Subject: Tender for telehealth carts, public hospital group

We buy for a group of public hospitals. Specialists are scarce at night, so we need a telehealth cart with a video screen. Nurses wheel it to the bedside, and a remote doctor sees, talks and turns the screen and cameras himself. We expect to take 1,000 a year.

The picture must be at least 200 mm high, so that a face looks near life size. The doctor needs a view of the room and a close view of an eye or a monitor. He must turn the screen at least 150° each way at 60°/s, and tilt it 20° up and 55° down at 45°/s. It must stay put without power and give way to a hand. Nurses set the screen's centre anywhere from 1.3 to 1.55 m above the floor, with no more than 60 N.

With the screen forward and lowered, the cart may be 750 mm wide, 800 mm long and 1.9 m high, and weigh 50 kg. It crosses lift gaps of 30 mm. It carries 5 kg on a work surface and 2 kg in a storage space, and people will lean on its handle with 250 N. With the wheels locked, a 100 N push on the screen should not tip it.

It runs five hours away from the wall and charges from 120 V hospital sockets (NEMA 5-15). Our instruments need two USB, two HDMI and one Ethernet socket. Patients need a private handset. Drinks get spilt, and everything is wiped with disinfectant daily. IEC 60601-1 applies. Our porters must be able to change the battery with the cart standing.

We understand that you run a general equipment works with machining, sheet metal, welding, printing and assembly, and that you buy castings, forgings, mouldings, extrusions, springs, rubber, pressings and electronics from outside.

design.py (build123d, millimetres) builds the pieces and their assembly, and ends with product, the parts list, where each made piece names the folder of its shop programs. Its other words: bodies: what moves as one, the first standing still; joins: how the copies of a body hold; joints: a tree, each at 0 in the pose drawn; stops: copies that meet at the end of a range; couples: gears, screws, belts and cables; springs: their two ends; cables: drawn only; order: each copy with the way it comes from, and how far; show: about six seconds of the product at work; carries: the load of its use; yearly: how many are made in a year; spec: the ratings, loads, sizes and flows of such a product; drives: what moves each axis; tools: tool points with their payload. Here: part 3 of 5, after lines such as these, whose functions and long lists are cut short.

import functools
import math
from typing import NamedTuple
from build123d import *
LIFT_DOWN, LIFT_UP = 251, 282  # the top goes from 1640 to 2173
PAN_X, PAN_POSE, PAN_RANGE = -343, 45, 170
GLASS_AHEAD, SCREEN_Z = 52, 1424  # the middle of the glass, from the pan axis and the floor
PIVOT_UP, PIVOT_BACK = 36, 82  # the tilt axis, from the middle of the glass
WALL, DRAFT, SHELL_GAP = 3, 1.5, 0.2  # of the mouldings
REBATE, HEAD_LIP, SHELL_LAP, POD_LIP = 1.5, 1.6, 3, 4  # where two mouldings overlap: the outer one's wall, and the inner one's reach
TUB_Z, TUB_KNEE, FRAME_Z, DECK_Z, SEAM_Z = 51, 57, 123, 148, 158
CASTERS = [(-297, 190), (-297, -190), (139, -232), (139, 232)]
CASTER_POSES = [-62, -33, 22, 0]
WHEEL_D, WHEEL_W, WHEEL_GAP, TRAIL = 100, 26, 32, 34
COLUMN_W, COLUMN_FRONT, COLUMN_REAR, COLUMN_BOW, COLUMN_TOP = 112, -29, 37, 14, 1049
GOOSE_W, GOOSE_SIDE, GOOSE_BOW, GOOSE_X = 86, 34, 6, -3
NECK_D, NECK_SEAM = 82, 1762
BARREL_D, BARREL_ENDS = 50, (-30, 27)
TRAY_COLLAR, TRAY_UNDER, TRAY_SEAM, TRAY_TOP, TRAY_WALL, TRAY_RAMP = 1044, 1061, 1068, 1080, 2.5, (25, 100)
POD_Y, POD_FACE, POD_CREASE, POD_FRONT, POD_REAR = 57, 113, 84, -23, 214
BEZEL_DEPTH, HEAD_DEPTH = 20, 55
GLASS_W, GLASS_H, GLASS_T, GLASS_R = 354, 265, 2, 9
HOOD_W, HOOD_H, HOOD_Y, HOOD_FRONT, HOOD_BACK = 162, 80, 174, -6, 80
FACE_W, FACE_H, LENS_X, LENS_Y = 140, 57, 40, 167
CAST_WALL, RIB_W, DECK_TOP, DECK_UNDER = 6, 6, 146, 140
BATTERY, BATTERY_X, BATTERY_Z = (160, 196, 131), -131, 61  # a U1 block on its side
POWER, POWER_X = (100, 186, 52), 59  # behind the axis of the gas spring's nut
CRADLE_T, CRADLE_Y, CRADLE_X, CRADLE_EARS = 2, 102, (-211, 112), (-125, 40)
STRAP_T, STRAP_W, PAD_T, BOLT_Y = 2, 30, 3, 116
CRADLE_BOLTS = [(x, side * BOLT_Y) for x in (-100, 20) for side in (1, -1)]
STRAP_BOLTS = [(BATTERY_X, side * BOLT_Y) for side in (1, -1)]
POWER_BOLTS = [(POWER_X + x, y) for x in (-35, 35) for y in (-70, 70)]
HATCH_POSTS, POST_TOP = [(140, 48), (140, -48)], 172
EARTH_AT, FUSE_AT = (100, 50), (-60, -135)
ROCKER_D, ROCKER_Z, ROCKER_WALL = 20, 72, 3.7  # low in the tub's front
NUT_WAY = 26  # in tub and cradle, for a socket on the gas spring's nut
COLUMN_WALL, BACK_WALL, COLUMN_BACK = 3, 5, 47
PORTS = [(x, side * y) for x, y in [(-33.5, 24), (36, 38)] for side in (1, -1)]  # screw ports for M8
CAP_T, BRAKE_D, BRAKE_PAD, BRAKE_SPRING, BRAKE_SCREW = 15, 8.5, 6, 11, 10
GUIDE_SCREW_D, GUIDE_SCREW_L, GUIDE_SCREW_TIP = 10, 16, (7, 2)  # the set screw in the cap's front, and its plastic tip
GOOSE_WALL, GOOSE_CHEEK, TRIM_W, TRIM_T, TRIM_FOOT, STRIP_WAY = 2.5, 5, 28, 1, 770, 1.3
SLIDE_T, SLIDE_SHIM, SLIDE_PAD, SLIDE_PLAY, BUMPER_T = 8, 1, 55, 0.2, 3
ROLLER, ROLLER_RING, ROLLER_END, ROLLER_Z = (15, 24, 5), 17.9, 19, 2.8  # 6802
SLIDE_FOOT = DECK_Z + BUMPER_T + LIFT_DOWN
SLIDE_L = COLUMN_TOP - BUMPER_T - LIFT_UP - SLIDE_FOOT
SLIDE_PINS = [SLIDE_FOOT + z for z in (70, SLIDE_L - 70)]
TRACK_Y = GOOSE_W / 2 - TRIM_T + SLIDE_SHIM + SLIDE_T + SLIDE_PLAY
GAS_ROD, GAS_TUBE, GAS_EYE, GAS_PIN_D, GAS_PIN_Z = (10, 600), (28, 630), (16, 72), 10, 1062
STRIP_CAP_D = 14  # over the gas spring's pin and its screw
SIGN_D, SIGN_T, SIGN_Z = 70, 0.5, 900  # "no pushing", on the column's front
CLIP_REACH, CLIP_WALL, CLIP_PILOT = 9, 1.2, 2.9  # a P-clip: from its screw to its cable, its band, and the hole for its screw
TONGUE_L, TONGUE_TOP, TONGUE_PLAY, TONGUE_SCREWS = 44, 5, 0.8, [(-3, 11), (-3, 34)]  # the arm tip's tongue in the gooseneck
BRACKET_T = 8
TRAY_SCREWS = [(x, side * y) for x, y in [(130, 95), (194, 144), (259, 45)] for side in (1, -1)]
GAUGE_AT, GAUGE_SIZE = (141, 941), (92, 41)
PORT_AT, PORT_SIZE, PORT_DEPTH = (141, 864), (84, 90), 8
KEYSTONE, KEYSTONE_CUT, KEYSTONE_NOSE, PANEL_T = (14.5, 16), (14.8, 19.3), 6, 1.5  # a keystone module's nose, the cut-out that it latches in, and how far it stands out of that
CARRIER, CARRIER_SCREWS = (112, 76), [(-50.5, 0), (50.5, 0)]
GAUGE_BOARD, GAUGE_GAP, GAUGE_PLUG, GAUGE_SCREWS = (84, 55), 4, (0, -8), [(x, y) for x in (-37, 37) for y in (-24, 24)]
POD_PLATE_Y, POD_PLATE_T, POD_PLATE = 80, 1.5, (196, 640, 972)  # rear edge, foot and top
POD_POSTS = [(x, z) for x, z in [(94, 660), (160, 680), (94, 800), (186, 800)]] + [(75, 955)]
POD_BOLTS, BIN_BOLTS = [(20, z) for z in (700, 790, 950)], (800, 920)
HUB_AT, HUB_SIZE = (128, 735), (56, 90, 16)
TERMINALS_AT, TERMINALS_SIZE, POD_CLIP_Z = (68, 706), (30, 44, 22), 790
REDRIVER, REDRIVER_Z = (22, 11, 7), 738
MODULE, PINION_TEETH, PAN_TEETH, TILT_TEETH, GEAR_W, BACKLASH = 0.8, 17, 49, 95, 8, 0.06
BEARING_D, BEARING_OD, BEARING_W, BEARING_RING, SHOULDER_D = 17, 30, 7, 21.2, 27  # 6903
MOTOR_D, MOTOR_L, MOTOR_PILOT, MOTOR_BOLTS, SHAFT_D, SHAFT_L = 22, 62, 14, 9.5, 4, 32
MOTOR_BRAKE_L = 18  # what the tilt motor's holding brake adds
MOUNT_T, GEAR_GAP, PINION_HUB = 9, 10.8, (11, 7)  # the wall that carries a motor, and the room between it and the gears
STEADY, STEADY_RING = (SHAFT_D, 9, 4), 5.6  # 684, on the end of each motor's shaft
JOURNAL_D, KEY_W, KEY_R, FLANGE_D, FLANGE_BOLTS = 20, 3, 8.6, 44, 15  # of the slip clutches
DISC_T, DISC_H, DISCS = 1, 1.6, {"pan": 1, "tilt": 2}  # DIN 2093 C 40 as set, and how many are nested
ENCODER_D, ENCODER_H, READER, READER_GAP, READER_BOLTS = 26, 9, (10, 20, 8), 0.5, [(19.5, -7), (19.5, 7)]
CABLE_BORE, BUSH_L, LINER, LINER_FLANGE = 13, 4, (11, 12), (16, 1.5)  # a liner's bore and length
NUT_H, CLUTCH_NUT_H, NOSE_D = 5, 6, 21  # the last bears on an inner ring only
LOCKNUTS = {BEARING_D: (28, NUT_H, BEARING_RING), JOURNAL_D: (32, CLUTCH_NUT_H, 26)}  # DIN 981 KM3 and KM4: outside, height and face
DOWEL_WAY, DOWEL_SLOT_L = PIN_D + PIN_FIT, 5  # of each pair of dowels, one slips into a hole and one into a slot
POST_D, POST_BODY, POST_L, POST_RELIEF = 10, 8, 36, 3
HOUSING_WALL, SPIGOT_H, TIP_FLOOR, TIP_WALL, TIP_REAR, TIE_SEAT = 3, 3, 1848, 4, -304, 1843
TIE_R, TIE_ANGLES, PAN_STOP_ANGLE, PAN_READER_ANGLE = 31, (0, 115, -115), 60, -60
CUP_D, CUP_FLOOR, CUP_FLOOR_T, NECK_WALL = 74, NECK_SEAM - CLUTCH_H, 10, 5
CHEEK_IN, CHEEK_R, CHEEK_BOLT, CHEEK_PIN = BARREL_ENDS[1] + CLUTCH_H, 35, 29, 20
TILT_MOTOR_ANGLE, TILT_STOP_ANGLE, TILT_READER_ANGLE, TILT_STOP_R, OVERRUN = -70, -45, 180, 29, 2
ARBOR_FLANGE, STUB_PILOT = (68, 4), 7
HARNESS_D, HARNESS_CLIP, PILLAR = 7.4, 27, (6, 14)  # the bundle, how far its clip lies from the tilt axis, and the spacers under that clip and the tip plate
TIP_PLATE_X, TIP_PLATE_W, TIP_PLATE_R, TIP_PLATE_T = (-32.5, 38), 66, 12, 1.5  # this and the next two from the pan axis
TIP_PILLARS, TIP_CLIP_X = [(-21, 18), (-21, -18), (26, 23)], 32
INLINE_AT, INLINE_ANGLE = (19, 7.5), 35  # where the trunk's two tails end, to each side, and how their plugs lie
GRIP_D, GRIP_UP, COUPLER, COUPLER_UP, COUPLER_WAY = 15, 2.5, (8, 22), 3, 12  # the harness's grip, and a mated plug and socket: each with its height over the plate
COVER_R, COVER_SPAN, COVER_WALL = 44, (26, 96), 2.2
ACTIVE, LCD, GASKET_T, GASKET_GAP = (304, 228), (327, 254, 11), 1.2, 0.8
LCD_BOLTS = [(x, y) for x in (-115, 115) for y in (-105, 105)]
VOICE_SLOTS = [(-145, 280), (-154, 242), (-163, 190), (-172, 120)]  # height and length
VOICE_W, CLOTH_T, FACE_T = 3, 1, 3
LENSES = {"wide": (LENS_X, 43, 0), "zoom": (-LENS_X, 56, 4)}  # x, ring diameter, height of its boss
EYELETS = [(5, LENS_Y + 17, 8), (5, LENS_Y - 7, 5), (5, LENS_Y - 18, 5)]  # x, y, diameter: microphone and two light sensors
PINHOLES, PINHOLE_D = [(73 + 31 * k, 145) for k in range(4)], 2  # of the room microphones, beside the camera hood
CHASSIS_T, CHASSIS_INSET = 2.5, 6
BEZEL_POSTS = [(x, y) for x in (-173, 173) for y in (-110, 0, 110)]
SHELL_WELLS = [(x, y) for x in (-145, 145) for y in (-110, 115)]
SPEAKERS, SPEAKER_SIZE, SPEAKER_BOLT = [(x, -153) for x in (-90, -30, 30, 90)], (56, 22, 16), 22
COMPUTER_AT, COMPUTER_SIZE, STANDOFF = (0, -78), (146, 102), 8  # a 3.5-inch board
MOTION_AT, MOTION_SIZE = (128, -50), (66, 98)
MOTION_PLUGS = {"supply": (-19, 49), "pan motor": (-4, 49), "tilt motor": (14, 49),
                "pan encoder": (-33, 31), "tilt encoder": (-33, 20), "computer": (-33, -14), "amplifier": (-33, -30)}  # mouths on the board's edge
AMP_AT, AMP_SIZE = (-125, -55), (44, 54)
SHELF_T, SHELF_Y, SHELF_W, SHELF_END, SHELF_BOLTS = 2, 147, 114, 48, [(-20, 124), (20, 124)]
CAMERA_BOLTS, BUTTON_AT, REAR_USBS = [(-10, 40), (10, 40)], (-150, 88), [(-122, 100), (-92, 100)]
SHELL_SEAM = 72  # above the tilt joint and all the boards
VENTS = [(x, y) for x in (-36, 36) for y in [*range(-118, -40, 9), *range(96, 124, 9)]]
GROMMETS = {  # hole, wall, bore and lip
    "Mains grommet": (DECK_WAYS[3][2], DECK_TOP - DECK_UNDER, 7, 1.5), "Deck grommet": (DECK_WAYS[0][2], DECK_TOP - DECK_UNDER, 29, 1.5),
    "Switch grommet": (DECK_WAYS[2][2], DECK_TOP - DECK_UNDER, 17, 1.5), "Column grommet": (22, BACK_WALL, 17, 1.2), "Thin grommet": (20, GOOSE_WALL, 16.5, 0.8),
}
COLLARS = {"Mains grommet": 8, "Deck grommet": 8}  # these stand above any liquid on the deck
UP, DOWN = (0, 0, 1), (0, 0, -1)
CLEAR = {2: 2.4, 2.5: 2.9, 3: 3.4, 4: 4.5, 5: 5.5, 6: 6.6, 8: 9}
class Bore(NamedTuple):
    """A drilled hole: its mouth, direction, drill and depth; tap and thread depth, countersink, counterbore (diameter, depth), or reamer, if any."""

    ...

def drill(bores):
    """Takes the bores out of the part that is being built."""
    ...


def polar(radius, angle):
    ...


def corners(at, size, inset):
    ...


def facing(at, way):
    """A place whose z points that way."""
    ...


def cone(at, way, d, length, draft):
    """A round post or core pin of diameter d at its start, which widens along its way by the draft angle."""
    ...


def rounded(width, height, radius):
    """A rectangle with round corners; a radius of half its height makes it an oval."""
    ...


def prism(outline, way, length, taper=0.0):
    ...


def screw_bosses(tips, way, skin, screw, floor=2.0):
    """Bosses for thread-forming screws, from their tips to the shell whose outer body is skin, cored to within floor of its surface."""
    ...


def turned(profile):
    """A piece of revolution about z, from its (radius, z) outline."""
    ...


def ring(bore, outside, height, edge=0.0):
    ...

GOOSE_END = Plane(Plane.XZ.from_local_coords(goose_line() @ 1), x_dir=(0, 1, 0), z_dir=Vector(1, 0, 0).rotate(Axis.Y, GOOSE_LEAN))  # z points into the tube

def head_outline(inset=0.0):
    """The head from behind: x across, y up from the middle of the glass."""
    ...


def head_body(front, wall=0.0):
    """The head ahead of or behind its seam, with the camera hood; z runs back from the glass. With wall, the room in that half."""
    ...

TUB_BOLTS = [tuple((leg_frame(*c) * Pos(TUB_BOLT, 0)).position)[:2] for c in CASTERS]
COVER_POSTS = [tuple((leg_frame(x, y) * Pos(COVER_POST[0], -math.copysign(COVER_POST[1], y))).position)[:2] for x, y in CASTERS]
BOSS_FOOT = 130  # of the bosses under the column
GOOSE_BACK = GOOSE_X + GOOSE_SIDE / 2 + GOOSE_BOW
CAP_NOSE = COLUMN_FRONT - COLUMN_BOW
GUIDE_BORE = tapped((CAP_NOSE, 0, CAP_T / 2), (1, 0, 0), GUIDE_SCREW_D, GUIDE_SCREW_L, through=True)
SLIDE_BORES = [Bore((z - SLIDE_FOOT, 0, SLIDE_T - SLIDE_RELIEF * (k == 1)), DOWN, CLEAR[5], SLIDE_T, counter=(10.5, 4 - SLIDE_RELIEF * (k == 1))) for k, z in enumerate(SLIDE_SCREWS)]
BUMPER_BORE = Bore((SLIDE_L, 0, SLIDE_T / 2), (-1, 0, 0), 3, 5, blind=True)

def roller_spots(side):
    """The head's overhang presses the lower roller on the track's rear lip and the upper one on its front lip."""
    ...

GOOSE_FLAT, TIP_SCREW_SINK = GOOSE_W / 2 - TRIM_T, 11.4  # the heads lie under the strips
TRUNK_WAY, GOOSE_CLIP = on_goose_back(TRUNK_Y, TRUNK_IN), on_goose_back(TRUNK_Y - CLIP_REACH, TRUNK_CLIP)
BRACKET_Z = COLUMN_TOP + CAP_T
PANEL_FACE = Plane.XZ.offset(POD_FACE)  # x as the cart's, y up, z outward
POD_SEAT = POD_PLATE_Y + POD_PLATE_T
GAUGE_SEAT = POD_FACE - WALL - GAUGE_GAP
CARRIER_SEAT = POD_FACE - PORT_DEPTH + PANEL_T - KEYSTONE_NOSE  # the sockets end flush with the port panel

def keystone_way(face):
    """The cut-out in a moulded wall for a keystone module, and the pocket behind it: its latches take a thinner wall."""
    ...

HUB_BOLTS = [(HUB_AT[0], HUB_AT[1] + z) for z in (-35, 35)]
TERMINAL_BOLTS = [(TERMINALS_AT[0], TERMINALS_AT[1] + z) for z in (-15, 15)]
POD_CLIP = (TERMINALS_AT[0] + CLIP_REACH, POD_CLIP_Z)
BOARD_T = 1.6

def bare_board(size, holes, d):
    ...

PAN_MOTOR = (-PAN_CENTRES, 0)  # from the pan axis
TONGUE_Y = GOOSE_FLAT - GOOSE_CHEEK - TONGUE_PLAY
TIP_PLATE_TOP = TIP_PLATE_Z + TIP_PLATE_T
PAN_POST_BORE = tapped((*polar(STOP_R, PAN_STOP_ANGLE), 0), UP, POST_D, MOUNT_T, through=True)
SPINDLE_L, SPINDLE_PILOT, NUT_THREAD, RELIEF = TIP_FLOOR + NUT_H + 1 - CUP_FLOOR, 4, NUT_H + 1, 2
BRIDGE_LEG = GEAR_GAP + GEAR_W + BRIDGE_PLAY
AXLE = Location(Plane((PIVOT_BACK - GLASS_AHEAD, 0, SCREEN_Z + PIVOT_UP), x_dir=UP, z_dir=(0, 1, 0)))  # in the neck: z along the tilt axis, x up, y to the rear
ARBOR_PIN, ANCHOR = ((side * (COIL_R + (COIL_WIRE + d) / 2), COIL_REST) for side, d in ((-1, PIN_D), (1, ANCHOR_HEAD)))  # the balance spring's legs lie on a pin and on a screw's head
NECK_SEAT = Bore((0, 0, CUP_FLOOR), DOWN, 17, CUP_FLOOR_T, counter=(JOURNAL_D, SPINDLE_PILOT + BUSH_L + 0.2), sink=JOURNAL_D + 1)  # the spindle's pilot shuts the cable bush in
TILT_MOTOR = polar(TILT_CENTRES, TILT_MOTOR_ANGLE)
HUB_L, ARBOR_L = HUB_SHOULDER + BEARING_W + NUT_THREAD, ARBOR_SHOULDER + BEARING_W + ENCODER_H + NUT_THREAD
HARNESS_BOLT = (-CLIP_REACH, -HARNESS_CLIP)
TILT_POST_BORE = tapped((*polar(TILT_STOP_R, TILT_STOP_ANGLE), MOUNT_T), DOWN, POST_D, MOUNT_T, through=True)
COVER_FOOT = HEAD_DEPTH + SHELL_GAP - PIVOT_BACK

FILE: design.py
def pivot_body(wall=0.0):
    """A pivot cover, in the frame of the tilt axis; with wall, the room in it."""
    r, (near, far), foot = COVER_R - wall, COVER_SPAN, COVER_FOOT - bool(wall)
    tx, ty = polar(r, 3)
    base = tx + (ty - foot) * math.tan(math.radians(3))
    lean = (COVER_R + 1 - foot) * math.tan(math.radians(1))
    with BuildPart() as hump:
        with BuildSketch():
            with BuildLine():
                ThreePointArc((tx, ty), (0, r), (-tx, ty))
                Polyline((-tx, ty), (-base, foot), (base, foot), (tx, ty))
            make_face()
        extrude(amount=far)
        with BuildSketch(Plane.YZ):
            Polygon((foot, near + wall), (COVER_R + 1, near + wall + lean), (COVER_R + 1, far - wall - lean), (foot, far - wall), align=None)
        extrude(amount=60, both=True, mode=Mode.INTERSECT)
        for end, radius in ((-1, 12), (0, 4)):
            fillet([e for e in hump.faces().sort_by(Axis.Z)[end].edges() if e.center().Y > foot + 1], radius - wall)
    return hump.part


def pivot_well(more=0.0):
    return cone((0, CHEEK_R + COVER_WALL * (not more), CHEEK_IN + MOUNT_T / 2), (0, 1, 0), 6.4 + 2 * more, 12, 1.5)


def pivot_slot():
    """Where the neck's barrel passes into a pivot cover."""
    r = BARREL_D / 2 + 1
    tx, ty = polar(r, 3)
    with BuildPart() as slot:
        with BuildSketch(Plane.XY.offset(COVER_SPAN[0] - 1)):
            with BuildLine():
                ThreePointArc((tx, ty), (0, r), (-tx, ty))
                Polyline((-tx, ty), (-r - 1.6, COVER_FOOT - 2), (r + 1.6, COVER_FOOT - 2), (tx, ty))
            make_face()
        extrude(amount=6)
    return slot.part


def make_pivot_cover():
    with BuildPart() as cover:
        add(pivot_body())
        add([pivot_body(COVER_WALL), pivot_slot()], mode=Mode.SUBTRACT)
        add(pivot_well(1.6) & pivot_body(1))
        add(pivot_well(), mode=Mode.SUBTRACT)
        drill([Bore((0, CHEEK_R, CHEEK_IN + MOUNT_T / 2), (0, 1, 0), CLEAR[3], COVER_WALL)])
    return cover.part


# ================================================================ head: x across, y up, z back from the glass
LEDGE_Z = GLASS_T + GASKET_GAP
CHASSIS_BACK = BEZEL_DEPTH + CHASSIS_T


def glass_recess(more=0.0):
    """The bed of the glass in the bezel; with more, the lump that it makes inside."""
    bed = Pos(0, 0, LEDGE_Z + more) * rounded(GLASS_W + 0.6 + 2 * more, GLASS_H + 0.6 + 2 * more, GLASS_R + 0.3 + more)
    return prism(bed, DOWN, more + 1 if more else LEDGE_Z + 0.1, -2)


def lcd_window():
    return rounded(LCD[0] + 2, LCD[1] + 2, 2)


def seam_outline(inset):
    """The head with its hood, where bezel and rear shells meet."""
    with BuildSketch(Plane.XY.offset(BEZEL_DEPTH)) as seam:
        add(head_outline(inset))
        with Locations((0, HOOD_Y)):
            SlotOverall(HOOD_W - 2 * inset, HOOD_H - 2 * inset)
    return seam.sketch


def make_bezel():
    with BuildPart() as bezel:
        add(head_body(True))
        add(head_body(True, WALL), mode=Mode.SUBTRACT)
        extrude(seam_outline(REBATE), HEAD_LIP + SHELL_GAP, dir=DOWN, mode=Mode.SUBTRACT)
        add(glass_recess(2.4))
        screw_bosses([(*p, BEZEL_DEPTH) for p in BEZEL_POSTS], DOWN, head_body(True), 3.5, 5)
        add(glass_recess(), mode=Mode.SUBTRACT)
        extrude(lcd_window(), 8, dir=UP, mode=Mode.SUBTRACT)
        with BuildSketch():
            for y, length in VOICE_SLOTS:
                with Locations([(side * (length / 4 + 0.5), y) for side in (1, -1)]):
                    SlotOverall(length / 2 - 1, VOICE_W)
            with Locations(PINHOLES):
                Circle(PINHOLE_D / 2)
        extrude(amount=WALL, mode=Mode.SUBTRACT)
        drill([Bore((x, LENS_Y, HOOD_FRONT), UP, d - 12, WALL) for x, d, _ in LENSES.values()] + [Bore((x, y, HOOD_FRONT), UP, 3, WALL) for x, y, _ in EYELETS])
    return bezel.part


def gasket_outline():
    with BuildSketch() as gasket:
        RectangleRounded(GLASS_W, GLASS_H, GLASS_R)
        add(lcd_window(), mode=Mode.SUBTRACT)
    return gasket.sketch


def make_display_gasket():
    """It only seals, squeezed by a third; the display hangs on its screws."""
    with BuildPart() as gasket:
        extrude(gasket_outline(), GASKET_T, dir=UP)
    return gasket.part


def cloth_outline():
    with BuildSketch() as cloth:
        add(head_outline(6.5))
        split(bisect_by=Plane.XZ.offset(GLASS_H / 2 + 5))
    return cloth.sketch


def make_grille_cloth():
    with BuildPart() as cloth:
        extrude(cloth_outline(), CLOTH_T, dir=UP)
    return cloth.part


def make_camera_face():
    """z runs forward from the hood, and x with the head's -x."""
    with BuildPart() as face:
        with BuildSketch():
            SlotOverall(FACE_W, FACE_H)
            with Locations((LENS_X, 0)):
                Circle(LENSES["zoom"][1] / 2 + 3.5)
        extrude(amount=FACE_T)
        add(cone((LENS_X, 0, FACE_T), UP, LENSES["zoom"][1] + 6.6, LENSES["zoom"][2], -5))
        for x, d, boss in LENSES.values():
            add([cone((-x, 0, 1), UP, d + 0.1, 8, 1), cone((-x, 0, 0), UP, d - 6, 2, 1)], mode=Mode.SUBTRACT)
        drill([Bore((-x, y - LENS_Y, 0), UP, 3, FACE_T) for x, y, _ in EYELETS] + [Bore((-x, y - LENS_Y, FACE_T), DOWN, d, 1) for x, y, d in EYELETS])
    return face.part


WINDOW_T = 1.1


def window_seat(which):
    """Its height in a lens ring: the glass lies 1 under the rim."""
    return FACE_T + LENSES[which][2] - 1 - WINDOW_T


def lens_ring_profile(which):
    """The window is bonded on a turned shoulder"""
    _, d, boss = LENSES[which]
    r, top, seat = d / 2, FACE_T + boss, window_seat(which)
    return [(r - 4, 0), (r, 0), (r, top - 0.5), (r - 0.5, top), (r - 1.8, top), (r - 1.8, seat), (r - 4, seat)]


def make_lens_ring(which):
    return turned(lens_ring_profile(which))


def shell_well(x, y, more=0.0):
    return cone((x, y, CHASSIS_BACK + WALL * (not more)), UP, 9 + 2 * more, HEAD_DEPTH - CHASSIS_BACK - 1, 2)


REAR_PORTS = [Location((*p, HEAD_DEPTH), -90) for p in REAR_USBS]  # their leads leave downward


@functools.cache
def rear_shell():
    with BuildPart() as shell:
        add(head_body(False))
        add(head_body(False, WALL), mode=Mode.SUBTRACT)
        add([shell_well(*p, 2) for p in SHELL_WELLS])
        add([shell_well(*p) for p in SHELL_WELLS], mode=Mode.SUBTRACT)
        drill([Bore((*p, CHASSIS_BACK), UP, CLEAR[4], WALL) for p in SHELL_WELLS])
        with BuildSketch(Plane.XY.offset(HEAD_DEPTH)):
            with Locations([(side * sum(COVER_SPAN) / 2, PIVOT_UP) for side in (1, -1)]):
                RectangleRounded(COVER_SPAN[1] - COVER_SPAN[0] - 5, 2 * COVER_R - 6, 5)
            with Locations(VENTS):
                SlotOverall(60, 3)
            with Locations(BUTTON_AT):
                Circle(8.1)  # for a 16 mm push button
        extrude(amount=-WALL, mode=Mode.SUBTRACT)
        add([keystone_way(port) for port in REAR_PORTS], mode=Mode.SUBTRACT)
    return shell.part


def shell_seam(way, y=0.0):
    """A face at which the upper (1) or lower (-1) rear shell ends; it looks into that shell."""
    return Plane((0, SHELL_SEAM + y + way * SHELL_GAP / 2, BEZEL_DEPTH), z_dir=(0, way, -math.tan(math.radians(1))))


def make_rear_shell(way):
    """Each has a lip in the bezel's rebate, and the upper one a tongue under the lower.
    With the pivot covers off, the lower one, which carries no lead, lifts off its lip and slides down off the hanging head, and bares every socket"""
    with BuildPart() as lip:
        extrude(seam_outline(REBATE + SHELL_GAP), HEAD_LIP, dir=DOWN)
        extrude(seam_outline(WALL), HEAD_LIP, dir=DOWN, mode=Mode.SUBTRACT)
        split(bisect_by=shell_seam(way, -SHELL_LAP * (way < 0)))
    with BuildPart() as lap:
        add(head_body(False, REBATE + (way > 0) * SHELL_GAP))
        split(bisect_by=shell_seam(way, -SHELL_LAP), keep=Keep.BOTTOM if way < 0 else Keep.TOP)
    with BuildPart() as half:
        add(rear_shell())
        split(bisect_by=shell_seam(way))
        if way < 0:
            add(lap.part, mode=Mode.SUBTRACT)
        else:
            add(lap.part & rear_shell())
        add(lip.part)
    return half.part


CHEEK_BOLTS, CHEEK_PINS = ([(side * (CHEEK_IN + MOUNT_T / 2), PIVOT_UP + y) for side in (1, -1) for y in (half, -half)] for half in (CHEEK_BOLT, CHEEK_PIN))
CHASSIS_BORES = [Bore((*p, CHASSIS_T), DOWN, DOWEL_WAY, CHASSIS_T, ream=True) for p in CHEEK_PINS[::2]]  # these dowels keep the tilt bearings in line
SPEAKER_BOLTS = [(x + dx, y) for x, y in SPEAKERS for dx in (SPEAKER_BOLT, -SPEAKER_BOLT)]
BOARD_POSTS = corners(COMPUTER_AT, COMPUTER_SIZE, 4) + corners(MOTION_AT, MOTION_SIZE, 4) + corners(AMP_AT, AMP_SIZE, 4)
LCD_WAY = (-100, -5)  # the display's cable passes the chassis here


def chassis_outline():
    with BuildSketch() as plate:
        add(head_outline(CHASSIS_INSET))
        split(bisect_by=Plane.XZ.offset(-SHELF_Y + 6))
        holes = [(BEZEL_POSTS, 4), (CHEEK_BOLTS + LCD_BOLTS, CLEAR[4]), (SPEAKER_BOLTS, CLEAR[2.5]), (SPEAKERS, 10), ([LCD_WAY], GROMMETS["Thin grommet"][0]), (BOARD_POSTS, 4.2), (SHELL_WELLS + SHELF_BOLTS, 5.4)]  # the last two take clinch standoffs and nuts
        for points, d in holes:
            with Locations(points):
                Circle(d / 2, mode=Mode.SUBTRACT)
    return plate.sketch


def chassis_slots():
    with BuildSketch() as slots:
        with Locations(CHEEK_PINS[1::2]):
            SlotOverall(DOWEL_SLOT_L, DOWEL_WAY, rotation=90)
    return slots.sketch


def make_head_chassis():
    with BuildPart() as chassis:
        extrude(chassis_outline(), CHASSIS_T, dir=UP)
        extrude(chassis_slots(), CHASSIS_T, dir=UP, mode=Mode.SUBTRACT)
        drill(CHASSIS_BORES)
    return chassis.part


SHELF_FOOT = SHELF_BOLTS[0][1] - 9
SHELF_HOLES = [(lens + x, z) for lens in (LENS_X, -LENS_X) for x, z in CAMERA_BOLTS] + [(EYELETS[0][0], CAMERA_BOLTS[0][1])]


def make_camera_shelf():
    t = SHELF_T
    with BuildPart() as shelf:
        with BuildSketch(Plane.YZ) as angle:
            Polygon((SHELF_FOOT, CHASSIS_BACK), (SHELF_Y, CHASSIS_BACK), (SHELF_Y, SHELF_END), (SHELF_Y - t, SHELF_END), (SHELF_Y - t, CHASSIS_BACK + t), (SHELF_FOOT, CHASSIS_BACK + t), align=None)
            for corner, radius in (((SHELF_Y, CHASSIS_BACK), 2 * t), ((SHELF_Y - t, CHASSIS_BACK + t), t)):
                fillet(angle.vertices().sort_by_distance(corner)[0], radius)
        extrude(amount=SHELF_W / 2, both=True)
        drill([Bore((*p, CHASSIS_BACK), UP, CLEAR[4], t) for p in SHELF_BOLTS] + [Bore((x, SHELF_Y, z), (0, -1, 0), CLEAR[2.5], t) for x, z in SHELF_HOLES])
    return shelf.part


def make_motion_board():
    x, y = MOTION_PLUGS["supply"]
    with BuildPart() as board:
        add(bare_board(MOTION_SIZE, corners((0, 0), MOTION_SIZE, 4), 3.2))
        drill([Bore((x, y - 5.2, 0), UP, 3, BOARD_T)])  # for the peg of a Micro-Fit inlet
    return board.part


# ================================================================ bought parts, drawn simply to their sizes
def block(size, at=(0, 0, 0), radius=0.0):
    """A box that stands on at, with round upright corners."""
    return Pos(at) * (prism(rounded(size[0], size[1], radius), UP, size[2]) if radius else Solid.make_box(*size, Plane((-size[0] / 2, -size[1] / 2, 0))))


def rod(d, start, end, at=(0, 0)):
    return Solid.make_cylinder(d / 2, end - start, Plane((*at, start)))


def unit(solids, hollows=()):
    with BuildPart() as part:
        add(list(solids))
        if hollows:
            add(list(hollows), mode=Mode.SUBTRACT)
    return part.part


def hexagon(across, start, end):
    with BuildPart() as part:
        with BuildSketch(Plane.XY.offset(start)):
            RegularPolygon(across / 2, 6, major_radius=False)
        extrude(amount=end - start)
    return part.part


SCREW_HEADS = {  # diameter, height and socket, by the thread's size
    "ISO4762": {2: (3.8, 2, 1.5), 2.5: (4.5, 2.5, 2), 3: (5.5, 3, 2.5), 4: (7, 4, 3), 8: (13, 8, 6)},
    "ISO7380": {2.5: (4.7, 1.4, 1.5), 3: (5.7, 1.65, 2), 4: (7.6, 2.2, 2.5), 5: (9.5, 2.75, 3), 8: (14, 4.4, 5)},
    "TAPPING": {2.2: (4.2, 1.8, 1.2), 3.5: (6.6, 2.9, 2), 4.2: (8, 3.5, 2.5)},
}


@functools.cache
def make_screw(name):
    kind, size = name.split()
    d, length = map(float, size.lstrip("M").split("x"))
    if kind == "ISO4026":
        return unit([turned([(0, -length), (0.38 * d, -length), (d / 2, 0.12 * d - length), (d / 2, 0), (0, 0)])], [hexagon(d / 2, -0.39 * length, 0)])
    if kind == "SUNK":
        return unit([turned([(0, -length), (0.1 * d, -length), (d / 2, 0.8 * d - length), (d / 2, -1.65), (d / 2 + 1.65, 0), (0, 0)])], [hexagon(2, -1.3, 0)])
    if kind == "ISO10642":
        return unit([turned([(0, -length), (0.4 * d, -length), (d / 2, 0.1 * d - length), (d / 2, -0.62 * d), (1.12 * d, 0), (0, 0)])], [hexagon(2 * d / 3, -0.37 * d, 0)])
    head, high, socket = SCREW_HEADS[kind][d]
    point, tip = (0.8 * d, 0.1 * d) if kind == "TAPPING" else (0.12 * d, 0.38 * d)
    crown = {"ISO4762": [(0.5, 0.9), (0.46, 1)], "ISO7380": [(0.5, 0.15), (0.455, 0.4), (0.21, 1)], "TAPPING": [(0.5, 0.55), (0.33, 1)]}[kind]
    outline = [(0, -length), (tip, -length), (d / 2, point - length), (d / 2, 0), (head / 2, 0), *[(head * r, high * z) for r, z in crown], (0, high)]
    return unit([turned(outline)], [hexagon(socket, high / 2, high)])


def make_guide_screw():
    d, high = GUIDE_SCREW_TIP
    return unit([rod(GUIDE_SCREW_D, high - GUIDE_SCREW_L, 0), rod(d, -GUIDE_SCREW_L, high - GUIDE_SCREW_L)], [hexagon(GUIDE_SCREW_D / 2, -4, 0)])


def make_dowel(d, length):
    return turned([(0, 0), (0.4 * d, 0), (d / 2, 0.1 * d), (d / 2, length - 0.1 * d), (0.4 * d, length), (0, length)])


def make_stud_nut():
    return unit([hexagon(13, 0, 6.8), rod(12, 6.8, 9.2)], [rod(8, 0, 9.2)])


def make_bumper():
    return turned([(0, -BUMPER_T), (3.35, -BUMPER_T), (4, 0), (0, 0)])


def make_slide_bumper():
    return unit([make_bumper(), rod(BUMPER_BORE.d + 0.4, 0, BUMPER_BORE.depth - 1)])


def make_clinch_nut():
    return unit([rod(7.9, 0, 2), rod(5.4, -0.9, 0)], [rod(4, -1, 2)])


def make_standoff():
    return turned(ring(3, 4.2, STANDOFF))


BALL_BEARINGS = {"axis": ((BEARING_D, BEARING_OD, BEARING_W), BEARING_RING), "roller": (ROLLER, ROLLER_RING), "steady": (STEADY, STEADY_RING)}


def make_bearing_ring(which, inner):
    (bore, outside, width), land = BALL_BEARINGS[which]
    return turned(ring(bore, land, width) if inner else ring(land + 0.5, outside, width, 0.3))


def make_locknut(thread):
    """Its narrow face bears on an inner ring or a clutch's plate."""
    outside, high, face = LOCKNUTS[thread]
    body = turned([(thread / 2, 0), (face / 2, 0), (outside / 2, 1.5), (outside / 2, high), (thread / 2, high)])
    return unit([body], [Rot(0, 0, 90 * k) * block((4, 4, high), (outside / 2, 0, 0)) for k in range(4)])


def make_disc_spring():
    """Its rim lies on the flange, and its inner edge on the plate."""
    under = [(10.2, DISC_H - DISC_T), (11.2, DISC_H - DISC_T), (19, 0), (20, 0)]
    return turned(under + [(r, z + DISC_T) for r, z in under[::-1]])


def make_encoder_ring():
    """Its noses bear on the inner rings only."""
    return unit([rod(ENCODER_D, 0.5, ENCODER_H - 0.5), rod(NOSE_D, 0, ENCODER_H)], [rod(BEARING_D + 0.02, 0, ENCODER_H)])


READER_BACK = ENCODER_D / 2 + READER_GAP + READER[0]


def make_encoder_reader():
    """About the axis that it reads."""
    return unit([block(READER, (READER_BACK - READER[0] / 2, 0, 0), 1)], [rod(CLEAR[2.5], 0, READER[2], p) for p in READER_BOLTS])


MOTOR_SCREWS = [(0, MOTOR_BOLTS), (0, -MOTOR_BOLTS)]
SHAFT_FLAT = 1.5


def make_gearmotor(braked):
    return unit([rod(MOTOR_D, -MOTOR_L - braked * MOTOR_BRAKE_L, 0), rod(MOTOR_PILOT - 0.03, 0, 2)], [rod(SHAFT_D + 0.06, -12, 2)] + [rod(2, -4.5, 0, p) for p in MOTOR_SCREWS])


def make_gearmotor_shaft():
    return unit([rod(SHAFT_D - 0.02, -11.95, SHAFT_L)], [block((2, 4, 8), (-SHAFT_FLAT - 1, 0, MOUNT_T + GEAR_GAP - PINION_HUB[1] / 2 - 4))])


STEM_L, STEM_COLLAR = 12, 4


def make_caster_stem():
    return unit([rod(12, FRAME_Z, FRAME_Z + STEM_L), hexagon(24, FRAME_Z - STEM_COLLAR, FRAME_Z), rod(18, 70, FRAME_Z - STEM_COLLAR)])

def wheel_drum(d, start, end):
    return Solid.make_cylinder(d / 2, end - start, Plane((TRAIL, start, WHEEL_D / 2), z_dir=(0, 1, 0)))


def make_caster_body():
    """The swivelling housing, with its lock pedal and the pedal's release tab."""
    half, top = WHEEL_GAP / 2 - 1, FRAME_Z - STEM_COLLAR - 0.05
    with BuildPart() as body:
        add([rod(46, 45, top), wheel_drum(WHEEL_D - 6, -half, half)])
        with BuildSketch(Plane.XZ):
            Polygon((0, 60), (50, 60), (50, 98), (22, top - 4), (0, top - 4), align=None)
            Polygon((70, 52), (100, 52), (106, 58), (104, 66), (70, 76), align=None)
            Polygon((52, 88), (64, 84), (70, 110), (65, 112), align=None)
        extrude(amount=half - 1, both=True)
        add([wheel_drum(WHEEL_D + 2, half, 60), wheel_drum(WHEEL_D + 2, -60, -half), wheel_drum(12.1, -20, 20), rod(18.1, 69.95, FRAME_Z)], mode=Mode.SUBTRACT)
    return body.part


def make_caster_wheels():
    r, near, far = WHEEL_D / 2, WHEEL_GAP / 2 - 0.9, WHEEL_GAP / 2 + WHEEL_W
    with BuildPart() as wheels:
        with BuildSketch() as half:
            Polygon((0, 0), (6, 0), (6, near), (r, near), (r, far - 3), (r - 9, far - 3), (r - 10, far - 2), (18, far), (16, far - 3), (0, far - 2), align=None)
            fillet(half.vertices().group_by(Axis.X)[-1], 5)
            mirror(about=Plane.XZ)
        revolve(axis=Axis.Y)
    return wheels.part


TERMINAL_Y, TERMINAL_Z = 76, 172
BATTERY_REAR = BATTERY_X + BATTERY[0] / 2


def make_battery():
    posts = [block((14, 14, 6), (BATTERY[0] / 2 + 7, side * TERMINAL_Y, TERMINAL_Z - BATTERY_Z - 3)) for side in (1, -1)]
    loops = [block((16, 120, 8), (side * 45, 0, BATTERY[2])).cut(block((16, 108, 6), (side * 45, 0, BATTERY[2]))) for side in (1, -1)]  # webbing, lying flat
    return unit([block(BATTERY, radius=8), *posts, *loops])


def make_power_unit():
    louvres = [block((4, 2, 36), (x, side * (POWER[1] / 2 - 1), 8)) for x in range(-44, -11, 8) for side in (1, -1)]  # its top has none, and its low-voltage sockets lie behind them
    return unit([block(POWER, radius=3)], louvres + [rod(4, 0, 7, (x - POWER_X, y)) for x, y in POWER_BOLTS])


def make_fuse_holder():
    return unit([block((30, 14, 22), (0, -12, 0), 2), block((12, 14, 3), (0, -2, 0))], [rod(CLEAR[4], 0, 3)])


WASHER_T, LUG_T = 0.5, 0.8


def make_toothed_washer():
    return unit([rod(8, 0, WASHER_T)], [rod(4.3, 0, 1)] + [Rot(0, 0, 40 * k) * block((2, 0.8, 1), (4, 0, 0)) for k in range(9)])


def make_earth_lug():
    return unit([rod(8, 0, LUG_T), block((4, 4, LUG_T), (-4, 0, 0)), block((12, 4, 3), (-10, 0, 0))], [rod(4.3, 0, 1)])


ROCKER_L = 22


def make_rocker():
    barbs = [block((1.2, 5, 3), (side * ROCKER_D / 2, 0, -ROCKER_WALL - 3)) for side in (1, -1)]
    return unit([rod(ROCKER_D, 6 - ROCKER_L, 0), rod(ROCKER_D + 3, 0, 2), rod(16, 2, 4), block((12, 12, 6), (0, 0, -ROCKER_L)), *barbs])


def make_hole_plug():
    """Its head lies on z = 0."""
    barbs = [block((6, 1.4, 2), (0, side * NUT_WAY / 2, WALL + 0.05)) for side in (1, -1)]
    return unit([rod(NUT_WAY + 4, -1.5, 0), rod(NUT_WAY - 0.1, 0, WALL + 2.05), *barbs], [rod(NUT_WAY - 3, 0, WALL + 3)])


def make_strip_cap():
    return unit([rod(STRIP_CAP_D, 0, TRIM_T)])


def make_push_sign():
    """It follows the column's bowed front."""
    r = COLUMN_W**2 / 8 / COLUMN_BOW + COLUMN_BOW / 2
    span = (SIGN_Z - SIGN_D, SIGN_Z + SIGN_D, (CAP_NOSE + r, 0))
    with BuildPart() as sign:
        add(Solid.make_cylinder(SIGN_D / 2, COLUMN_BOW, Plane((CAP_NOSE - 2, 0, SIGN_Z), z_dir=(1, 0, 0))))
        add(rod(2 * (r + SIGN_T), *span), mode=Mode.INTERSECT)
        add(rod(2 * r, *span), mode=Mode.SUBTRACT)
    return sign.part


def make_cable_clip(cable):
    """A P-clip on its screw's axis; the cable lies along x."""
    across = lambda d: Solid.make_cylinder(d / 2, 10, Plane((-5, CLIP_REACH, cable / 2 + CLIP_WALL), z_dir=(1, 0, 0)))
    return unit([across(cable + 2 * CLIP_WALL), block((10, CLIP_REACH + 4, 2 * CLIP_WALL), (0, CLIP_REACH / 2 - 2, 0))], [across(cable), rod(3.7, 0, 3)])


def make_pillar():
    return turned(ring(CLEAR[3], *PILLAR))


def make_harness_grip():
    """Its two halves close on the leads as it snaps into the plate, whose top is z = 0."""
    barbs = [block((5, 1.4, 2.5), (0, side * GRIP_D / 2, -TIP_PLATE_T - 2.55)) for side in (1, -1)]
    return unit([rod(GRIP_D, -5.5, 0), rod(GRIP_D + 3, 0, GRIP_UP), *barbs], [rod(HARNESS_D, -5.5, GRIP_UP)])


def make_panel_coupler():
    """A socket, which snaps into the plate from below, with its plug in it; the plate's top is z = 0."""
    d, length = COUPLER
    barbs = [block((3, 1, 1.5), (0, side * d / 2, 0.05)) for side in (1, -1)]
    return unit([rod(d, COUPLER_UP - length, COUPLER_UP), rod(d + 2.5, -TIP_PLATE_T - 1.5, -TIP_PLATE_T), *barbs])


def make_inline_coupler():
    """A socket on its adhesive foot, with its plug in it; it lies along x."""
    d, length = COUPLER
    return unit([Solid.make_cylinder(d / 2, length, Plane((0, 0, d / 2 + 0.5), z_dir=(1, 0, 0))), block((length / 2, d + 2, d / 4), (length / 4, 0, 0), 1)])


def make_redriver():
    return unit([block(REDRIVER, (REDRIVER[0] / 2, 0, 0), 1.5)])


def make_cord_bushing():
    barbs = [block((4, 1.4, 3), (0, side * 6, -6.1)) for side in (1, -1)]
    return unit([rod(12, -7, 0), rod(16, 0, 3), cone((0, 0, 3), UP, 13, 10, -6), *barbs], [rod(7.2, -7, 13)])


def make_grommet(name):
    """Its groove lies from z = 0 to the wall's thickness."""
    hole, wall, bore, lip = GROMMETS[name]
    waist, r, top = hole / 2 + 0.25, bore / 2, wall + COLLARS.get(name, 0)
    mouth = [(r + 3, wall + lip), (r + lip, top), (r, top)] if name in COLLARS else [(r + lip, wall + lip), (r, wall)]
    return turned([(r, 0), (r + lip, -lip), (waist + 0.3, -lip), (waist + 1, 0), (waist, 0), (waist, wall), (waist + 1.7, wall), (waist + 1.2, wall + lip), *mouth])


def make_cable_bush():
    """Its flange lies on z = 0."""
    r, neck, flange = CABLE_BORE / 2, NECK_SEAT.d / 2 - 0.05, JOURNAL_D / 2 - 0.05
    return turned([(r, 0.8 - BUSH_L), (r + 0.8, -BUSH_L), (neck, -BUSH_L), (neck, 0), (flange, 0), (flange, BUSH_L), (r, BUSH_L)])


def make_cable_liner():
    """It is slit, so that it goes over the leads and springs out in its bore; its flange lies on z = 0."""
    (bore, length), (flange, high), fit = LINER, LINER_FLANGE, CABLE_BORE / 2 + 0.02
    r = bore / 2
    body = turned([(r + 0.4, -length), (fit - 0.3, -length), (fit, 0.5 - length), (fit, 0), (flange / 2, 0), (flange / 2, high), (r + high, high), (r + 0.4, high - 0.4), (r, 0), (r, 1 - length)])
    return unit([body], [block((flange, 0.6, length + high), (flange / 2, 0, -length))])


GAS_GAP = 20  # of rod that shows when the head is down


def make_gas_rod():
    return unit([rod(8, BOSS_FOOT - 12, DECK_Z), hexagon(13, DECK_Z, DECK_Z + 6), rod(GAS_ROD[0], DECK_Z + 6, DECK_Z + GAS_ROD[1])], [hexagon(4, BOSS_FOOT - 12, BOSS_FOOT - 8)])


def make_gas_tube():
    foot = DECK_Z + GAS_GAP + LIFT_DOWN
    across = lambda d: Solid.make_cylinder(d / 2, GAS_EYE[1], Plane((0, -GAS_EYE[1] / 2, GAS_PIN_Z), z_dir=(0, 1, 0)))
    eye = [across(GAS_EYE[0]), block((12, 12, GAS_PIN_Z - foot - GAS_TUBE[1]), (0, 0, foot + GAS_TUBE[1]))]
    return unit([rod(GAS_TUBE[0], foot, foot + GAS_TUBE[1]), *eye], [rod(GAS_ROD[0] + 0.1, foot, foot + GAS_TUBE[1] - 20), across(GAS_PIN_D + 0.05)])


KEYSTONE_L, BOOT, PORT_SIZES = 22, (4, 17), {"USB": (13.2, 5.8), "HDMI": (13.9, 4.5), "Network": (11.7, 10)}


def make_keystone(kind):
    """A keystone module, which goes in from behind; the face of its panel is z = 0. Ramp and latch spring out ahead of the panel, and two lugs stop behind it."""
    high = KEYSTONE_CUT[1]
    with BuildPart() as catches:
        with BuildSketch(Plane.YZ):
            half = [(high / 2 + 0.95, -PANEL_T - 2), (high / 2 + 0.95, -PANEL_T - 0.05), (high / 2 - 0.05, -PANEL_T - 0.05), (high / 2 - 0.05, 0.05), (high / 2 + 0.45, 0.05), (KEYSTONE[1] / 2, 3)]
            Polygon(*half, *[(-y, z) for y, z in half[::-1]], align=None)
        extrude(amount=5, both=True)
    boots = [block((BOOT[0], 6, 6), ((KEYSTONE[0] + BOOT[0]) / 2, 0, -BOOT[1] - 3))] * (kind == "USB")  # its lead leaves sideways
    return unit([block((*KEYSTONE, KEYSTONE_L + KEYSTONE_NOSE), (0, 0, -KEYSTONE_L)), catches.part, *boots], [block((*PORT_SIZES[kind], 11), (0, 0, KEYSTONE_NOSE - 10))])


def make_hub():
    return unit([block(HUB_SIZE, radius=4)], [rod(3, 0, 6, (0, z - HUB_AT[1])) for _, z in HUB_BOLTS])


def make_terminal_block():
    return unit([block(TERMINALS_SIZE, radius=2)], [rod(3, 0, 6, (0, z - TERMINALS_AT[1])) for _, z in TERMINAL_BOLTS])


def make_handset_clip():
    return unit([block((46, 40, 10), radius=1)] + [block((3, 30, 16), (side * 21.5, 0, 10)) for side in (1, -1)])


def make_handset():
    return unit([block((40, 190, 16), (0, 0, 0), 19), rod(46, 0, 34, (0, 72)), rod(46, 0, 34, (0, -72))])


def make_display_glass():
    return unit([block((GLASS_W, GLASS_H, GLASS_T), radius=GLASS_R)], [block((*ACTIVE, GLASS_T))])


def make_display_panel():
    """Four tapped bosses on its steel back reach the chassis."""
    bosses = [rod(9, GLASS_T + LCD[2], BEZEL_DEPTH, p) for p in LCD_BOLTS]
    return unit([block(LCD, (0, 0, GLASS_T)), block((*ACTIVE, GLASS_T)), *bosses], [rod(4, BEZEL_DEPTH - 7, BEZEL_DEPTH, p) for p in LCD_BOLTS])


CAMERA_SIZES = {"zoom": (40, 40, 51), "wide": (34, 40, 51)}


def shelf_holes(points):
    return [Solid.make_cylinder(1.25, 6, Plane((x, SHELF_Y - LENS_Y, z), z_dir=(0, 1, 0))) for x, z in points]


def make_camera(which):
    return unit([block(CAMERA_SIZES[which], radius=3), rod(LENSES[which][1] - 22, HOOD_FRONT + WALL + 0.5, 0)], shelf_holes(CAMERA_BOLTS))


def make_microphone():
    up, z = EYELETS[0][1] - LENS_Y, CAMERA_BOLTS[0][1]
    foot = SHELF_Y - LENS_Y
    return unit([rod(10, HOOD_FRONT + WALL + 0.5, z + 8, (0, up)), block((12, up - foot, 14), (0, (up + foot) / 2, z - 7))], shelf_holes([(0, z)]))


ARRAY_AT = ((PINHOLES[0][0] + PINHOLES[-1][0]) / 2, PINHOLES[0][1])


def make_microphone_array():
    spots = [(x - ARRAY_AT[0], 0) for x, _ in PINHOLES]
    return unit([block((100, 7, BOARD_T), radius=2)] + [block((4, 3, 1), (*p, BOARD_T)) for p in spots], [rod(1, 0, BOARD_T, p) for p in spots])


def make_lens_window(which):
    return unit([rod(LENSES[which][1] - 4.1, 0, WINDOW_T)])


def make_speaker():
    high = SPEAKER_SIZE[2]
    return unit([block(SPEAKER_SIZE, radius=4)], [block((44, 15, 1.5), radius=7.5)] + [rod(2.5, high - 6, high, (x, 0)) for x in (SPEAKER_BOLT, -SPEAKER_BOLT)])


def module(size, parts, hollows=()):
    return unit([block((*size, BOARD_T)), *parts], [rod(3.2, 0, BOARD_T, p) for p in corners((0, 0), size, 4)] + list(hollows))


def make_computer():
    sink = block((100, 70, 18), (0, -4, BOARD_T))
    fins = [block((2.5, 70, 13), (x, -4, BOARD_T + 5)) for x in (-46, -41, -36, -31, 31, 36, 41, 46)]
    plugs = [block((124, 9, 10), (0, COMPUTER_SIZE[1] / 2 - 4.5, BOARD_T))] + [block((9, 50, 10), (side * (COMPUTER_SIZE[0] / 2 - 4.5), 0, BOARD_T)) for side in (1, -1)]
    return module(COMPUTER_SIZE, [sink, *plugs], fins + [rod(48, BOARD_T + 8, 20, (0, -4)).cut(rod(20, 0, 20, (0, -4)))])


def make_amplifier():
    return module(AMP_SIZE, [block((20, 20, 9), (0, 0, BOARD_T)), block((26, 7, 9), (0, 3.5 - AMP_SIZE[1] / 2, BOARD_T)), block((7, 16, 9), (AMP_SIZE[0] / 2 - 3.5, 0, BOARD_T))])


def make_power_button():
    barbs = [block((4, 1.2, 2), (0, side * 8, -WALL - 2)) for side in (1, -1)]
    return unit([rod(16, -16, 0), rod(18, 0, 1.5), *barbs], [rod(14, 1, 1.5).cut(rod(12, 1, 1.5))])


ANTENNAS = [(-108, 128), (108, 128)]


def make_antenna():
    return unit([block((44, 12, 1))])


PLUG_SIZE = (44, 32, 28)


def make_mains_plug():
    """Lies along x, with its cord on -x."""
    long, _, high = PLUG_SIZE
    blades = [block((17, 1.5, 6.4), (long / 2 + 8.5, y, high / 2)) for y in (-6.35, 6.35)]  # NEMA 5-15
    return unit([block(PLUG_SIZE, radius=8), *blades, Solid.make_cylinder(2.4, 21, Plane((long / 2, 0, high / 2 - 8.7), z_dir=(1, 0, 0)))])


# ================================================================ where things stand
HERE = Location()
FIXED = Pos(PAN_X, 0, 0)
PAN = FIXED * Rot(0, 0, PAN_POSE)
HEAD = PAN * Location(Plane((-GLASS_AHEAD, 0, SCREEN_Z), x_dir=(0, 1, 0), z_dir=(1, 0, 0)))
TILT = PAN * AXLE
OVER = Rot(180, 0, 0)
ABOUT_FACE = Rot(0, 180, 0)
SWIVELS = [Location(c, angle) for c, angle in zip(CASTERS, CASTER_POSES)]
CAP = Pos(0, 0, COLUMN_TOP)
BRAKE = facing((GOOSE_BACK, 0, COLUMN_TOP + CAP_T / 2), (1, 0, 0))
GUIDE = CAP * facing(GUIDE_BORE.at, (-1, 0, 0))
SHIMS = [Location(Plane((GOOSE_X, side * GOOSE_FLAT, SLIDE_FOOT), x_dir=UP, z_dir=(0, side, 0))) for side in (1, -1)]
SLIDES = [shim * Pos(0, 0, SLIDE_SHIM) for shim in SHIMS]
ROLLERS = [slide * Pos(*p, ROLLER_Z) for slide, side in zip(SLIDES, (1, -1)) for p in roller_spots(side)]
BUMPERS = [Pos(GOOSE_X, side * (TRACK_Y - SLIDE_PLAY - SLIDE_T / 2), z) * OVER for z in (DECK_Z, SLIDE_FOOT + SLIDE_L) for side in (1, -1)]
PANEL = Location(PANEL_FACE)
PORT_PANEL = PANEL * Pos(*PORT_AT, -PORT_DEPTH)
PORT_CARRIER = PANEL * Pos(*PORT_AT, CARRIER_SEAT - POD_FACE - PANEL_T)
TIP_DECK = FIXED * Pos(0, 0, TIP_PLATE_TOP)
CABLE_CLIPS = [Location(GOOSE_CLIP), Location(Plane((POD_CLIP[0], -POD_PLATE_Y, POD_CLIP[1]), x_dir=DOWN, z_dir=(0, 1, 0))), TIP_DECK * Pos(TIP_CLIP_X, -CLIP_REACH)]
INLINES = [TIP_DECK * Location((INLINE_AT[0], side * INLINE_AT[1]), 180 - side * INLINE_ANGLE) for side in (1, -1)]  # of the 24 V and the USB link
POD_REDRIVER = Location(Plane((HUB_AT[0] - HUB_SIZE[0] / 2 - REDRIVER[0], -POD_PLATE_Y, REDRIVER_Z), x_dir=(1, 0, 0), z_dir=(0, 1, 0)))
GAUGE_BOARD_AT = PANEL * Pos(*GAUGE_AT, GAUGE_SEAT - POD_FACE - BOARD_T)
BIN = Location(Plane.YZ)
HOUSING = FIXED * Pos(0, 0, NECK_SEAM)
PAN_MOUNT = HOUSING * Pos(*PAN_MOTOR, MOUNT_T) * OVER
CHEEKS = {"motor": TILT * Pos(0, 0, CHEEK_IN), "spring": TILT * Pos(0, 0, -CHEEK_IN) * ABOUT_FACE}
TILT_MOUNT = CHEEKS["motor"] * Pos(*TILT_MOTOR, MOUNT_T) * Rot(0, 0, TILT_MOTOR_ANGLE + 180) * OVER
MOUNTS = [PAN_MOUNT, TILT_MOUNT]  # z along the motor's shaft, x toward its wheel
PINIONS = [mount * Pos(0, 0, MOUNT_T + GEAR_GAP + GEAR_W) * OVER for mount in MOUNTS]
BRIDGES = [mount * Pos(0, 0, MOUNT_T) * Rot(0, 0, 90) for mount in MOUNTS]
STEADIES = [bridge * Pos(0, 0, BRIDGE_LEG) for bridge in BRIDGES]
CLUTCHES = {"pan": PAN * Pos(0, 0, CUP_FLOOR), "tilt": TILT * Pos(0, 0, BARREL_ENDS[1])}
ARBOR = TILT * Pos(0, 0, BARREL_ENDS[0]) * ABOUT_FACE
COIL_START = BARREL_ENDS[0] - ARBOR_FLANGE[1] - 1.7
ENCODERS = [HOUSING * Pos(0, 0, BEARING_W), CHEEKS["spring"] * Pos(0, 0, MOUNT_T)]
READERS = [wall * Pos(0, 0, MOUNT_T) * Rot(0, 0, angle) for wall, angle in ((HOUSING, PAN_READER_ANGLE), (CHEEKS["spring"], TILT_READER_ANGLE))]
STOP_POSTS = [wall * Pos(*bore.at[:2], MOUNT_T - POST_L) for wall, bore in ((HOUSING, PAN_POST_BORE), (CHEEKS["spring"], TILT_POST_BORE))]
LINERS = [CLUTCHES["pan"] * Pos(0, 0, SPINDLE_L), CLUTCHES["tilt"] * Pos(0, 0, HUB_L), CLUTCHES["tilt"] * Pos(0, 0, -STUB_PILOT) * OVER]
PILLARS = [FIXED * Pos(*p, TIP_FLOOR) for p in TIP_PILLARS] + [CHEEKS["motor"] * Pos(*HARNESS_BOLT, MOUNT_T)]
HEAD_CLIP = PILLARS[-1] * Location((0, 0, PILLAR[1]), -90)
DOWELS = (
    [ARBOR * Pos(ARBOR_PIN)] + [HEAD * Pos(*p, BEZEL_DEPTH) for p in CHEEK_PINS]
    + [shim * Pos(z - SLIDE_FOOT, 0, -GOOSE_CHEEK) for shim in SHIMS for z in SLIDE_PINS]
)
TONGUE_SHIMS = [Location(GOOSE_END) * Location(Plane.YZ.offset(y)) for y in (TONGUE_Y, -TONGUE_Y - TONGUE_PLAY)]
BEARINGS = [HOUSING, FIXED * Pos(0, 0, TIP_FLOOR - BEARING_W)] + [cheek * Pos(0, 0, MOUNT_T - BEARING_W) for cheek in CHEEKS.values()]
PIVOT_COVERS = [TILT, TILT * ABOUT_FACE]
FACE = HEAD * Pos(0, LENS_Y, HOOD_FRONT) * ABOUT_FACE
BOARD_Z = BEZEL_DEPTH + STANDOFF
CORD_D, CORD_R, CORD_TURNS, CORD_PITCH = 7, 23, 10, 14
CORD_COIL = Location((265, 125), 60)


def on(place, points, z, way=UP):
    """A place at each point of a level, facing that way."""
    return [place * facing((*p, z), way) for p in points]


def at_mouths(place, bores):
    """A screw's place in each bore: at its mouth, or on the floor of its counterbore."""
    return [place * facing(Vector(b.at) + Vector(b.along) * (b.counter[1] if b.counter else 0), -Vector(b.along)) for b in bores]


def sunk(place, bores, size):
    """A countersunk screw's place in each bore, just under the face."""
    return [mouth * Pos(0, 0, (2.24 * size - b.sink) / 2) for mouth, b in zip(at_mouths(place, bores), bores)]


def in_clutches(*heights):
    return [clutch * Pos(0, 0, z) for clutch in CLUTCHES.values() for z in heights]


SCREWS = {  # standard name and places
    "Column foot screw": ("ISO4762 M8x40", on(HERE, PORTS, BOSS_FOOT, DOWN)),
    "Column cap screw": ("ISO7380 M8x40", on(HERE, PORTS, BRACKET_Z + BRACKET_T)),
    "Cradle screw": ("ISO7380 M5x12", on(HERE, CRADLE_BOLTS, FRAME_Z - CRADLE_T, DOWN)),
    "Strap screw": ("ISO7380 M5x12", on(HERE, STRAP_BOLTS, DECK_TOP + STRAP_T)),
    "Power unit screw": ("ISO7380 M4x8", on(HERE, POWER_BOLTS, BATTERY_Z - CRADLE_T, DOWN)),
    "Deck screw": ("ISO7380 M4x8", on(HERE, [EARTH_AT], DECK_TOP + WASHER_T + LUG_T) + on(HERE, [FUSE_AT], DECK_TOP + 3)),
    "Cover screw": ("TAPPING 4.2x45", on(HERE, COVER_POSTS + HATCH_POSTS, DECK_UNDER, DOWN)),
    "Tub screw": ("ISO7380 M4x10", on(HERE, TUB_BOLTS, FRAME_Z - WALL, DOWN)),
    "Brake screw": (f"ISO4026 M10x{BRAKE_SCREW}", [BRAKE * Pos(0, 0, BRAKE_PAD + BRAKE_SPRING + BRAKE_SCREW)]),
    "Slide screw": ("ISO7380 M5x10", [p for slide in SLIDES for p in at_mouths(slide, SLIDE_BORES)]),
    "Tray screw": ("SUNK 3.5x16", on(HERE, TRAY_SCREWS, TRAY_UNDER, DOWN)),
    "Pod shell screw": ("TAPPING 3.5x13", [facing((x, side * POD_PLATE_Y, z), (0, -side, 0)) for side in (-1, 1) for x, z in POD_POSTS]),
    "Pod bracket screw": ("ISO7380 M4x6", [facing((COLUMN_BACK + POD_PLATE_T, side * y, z), (1, 0, 0)) for side in (-1, 1) for y, z in POD_BOLTS]),
    "Pod back screw": ("ISO7380 M4x8", [facing((COLUMN_BACK + WALL, 0, z), (1, 0, 0)) for z in BIN_BOLTS]),
    "Gauge screw": ("TAPPING 2.2x6.5", on(GAUGE_BOARD_AT, GAUGE_SCREWS, 0, DOWN)),
    "Hub screw": ("ISO7380 M3x6", [facing((x, -POD_SEAT, z), (0, -1, 0)) for x, z in HUB_BOLTS]),
    "Terminal screw": ("ISO7380 M3x6", [facing((x, -POD_SEAT, z), (0, -1, 0)) for x, z in TERMINAL_BOLTS]),
    "Carrier screw": ("TAPPING 3.5x9.5", on(PORT_CARRIER, CARRIER_SCREWS, 0, DOWN)),
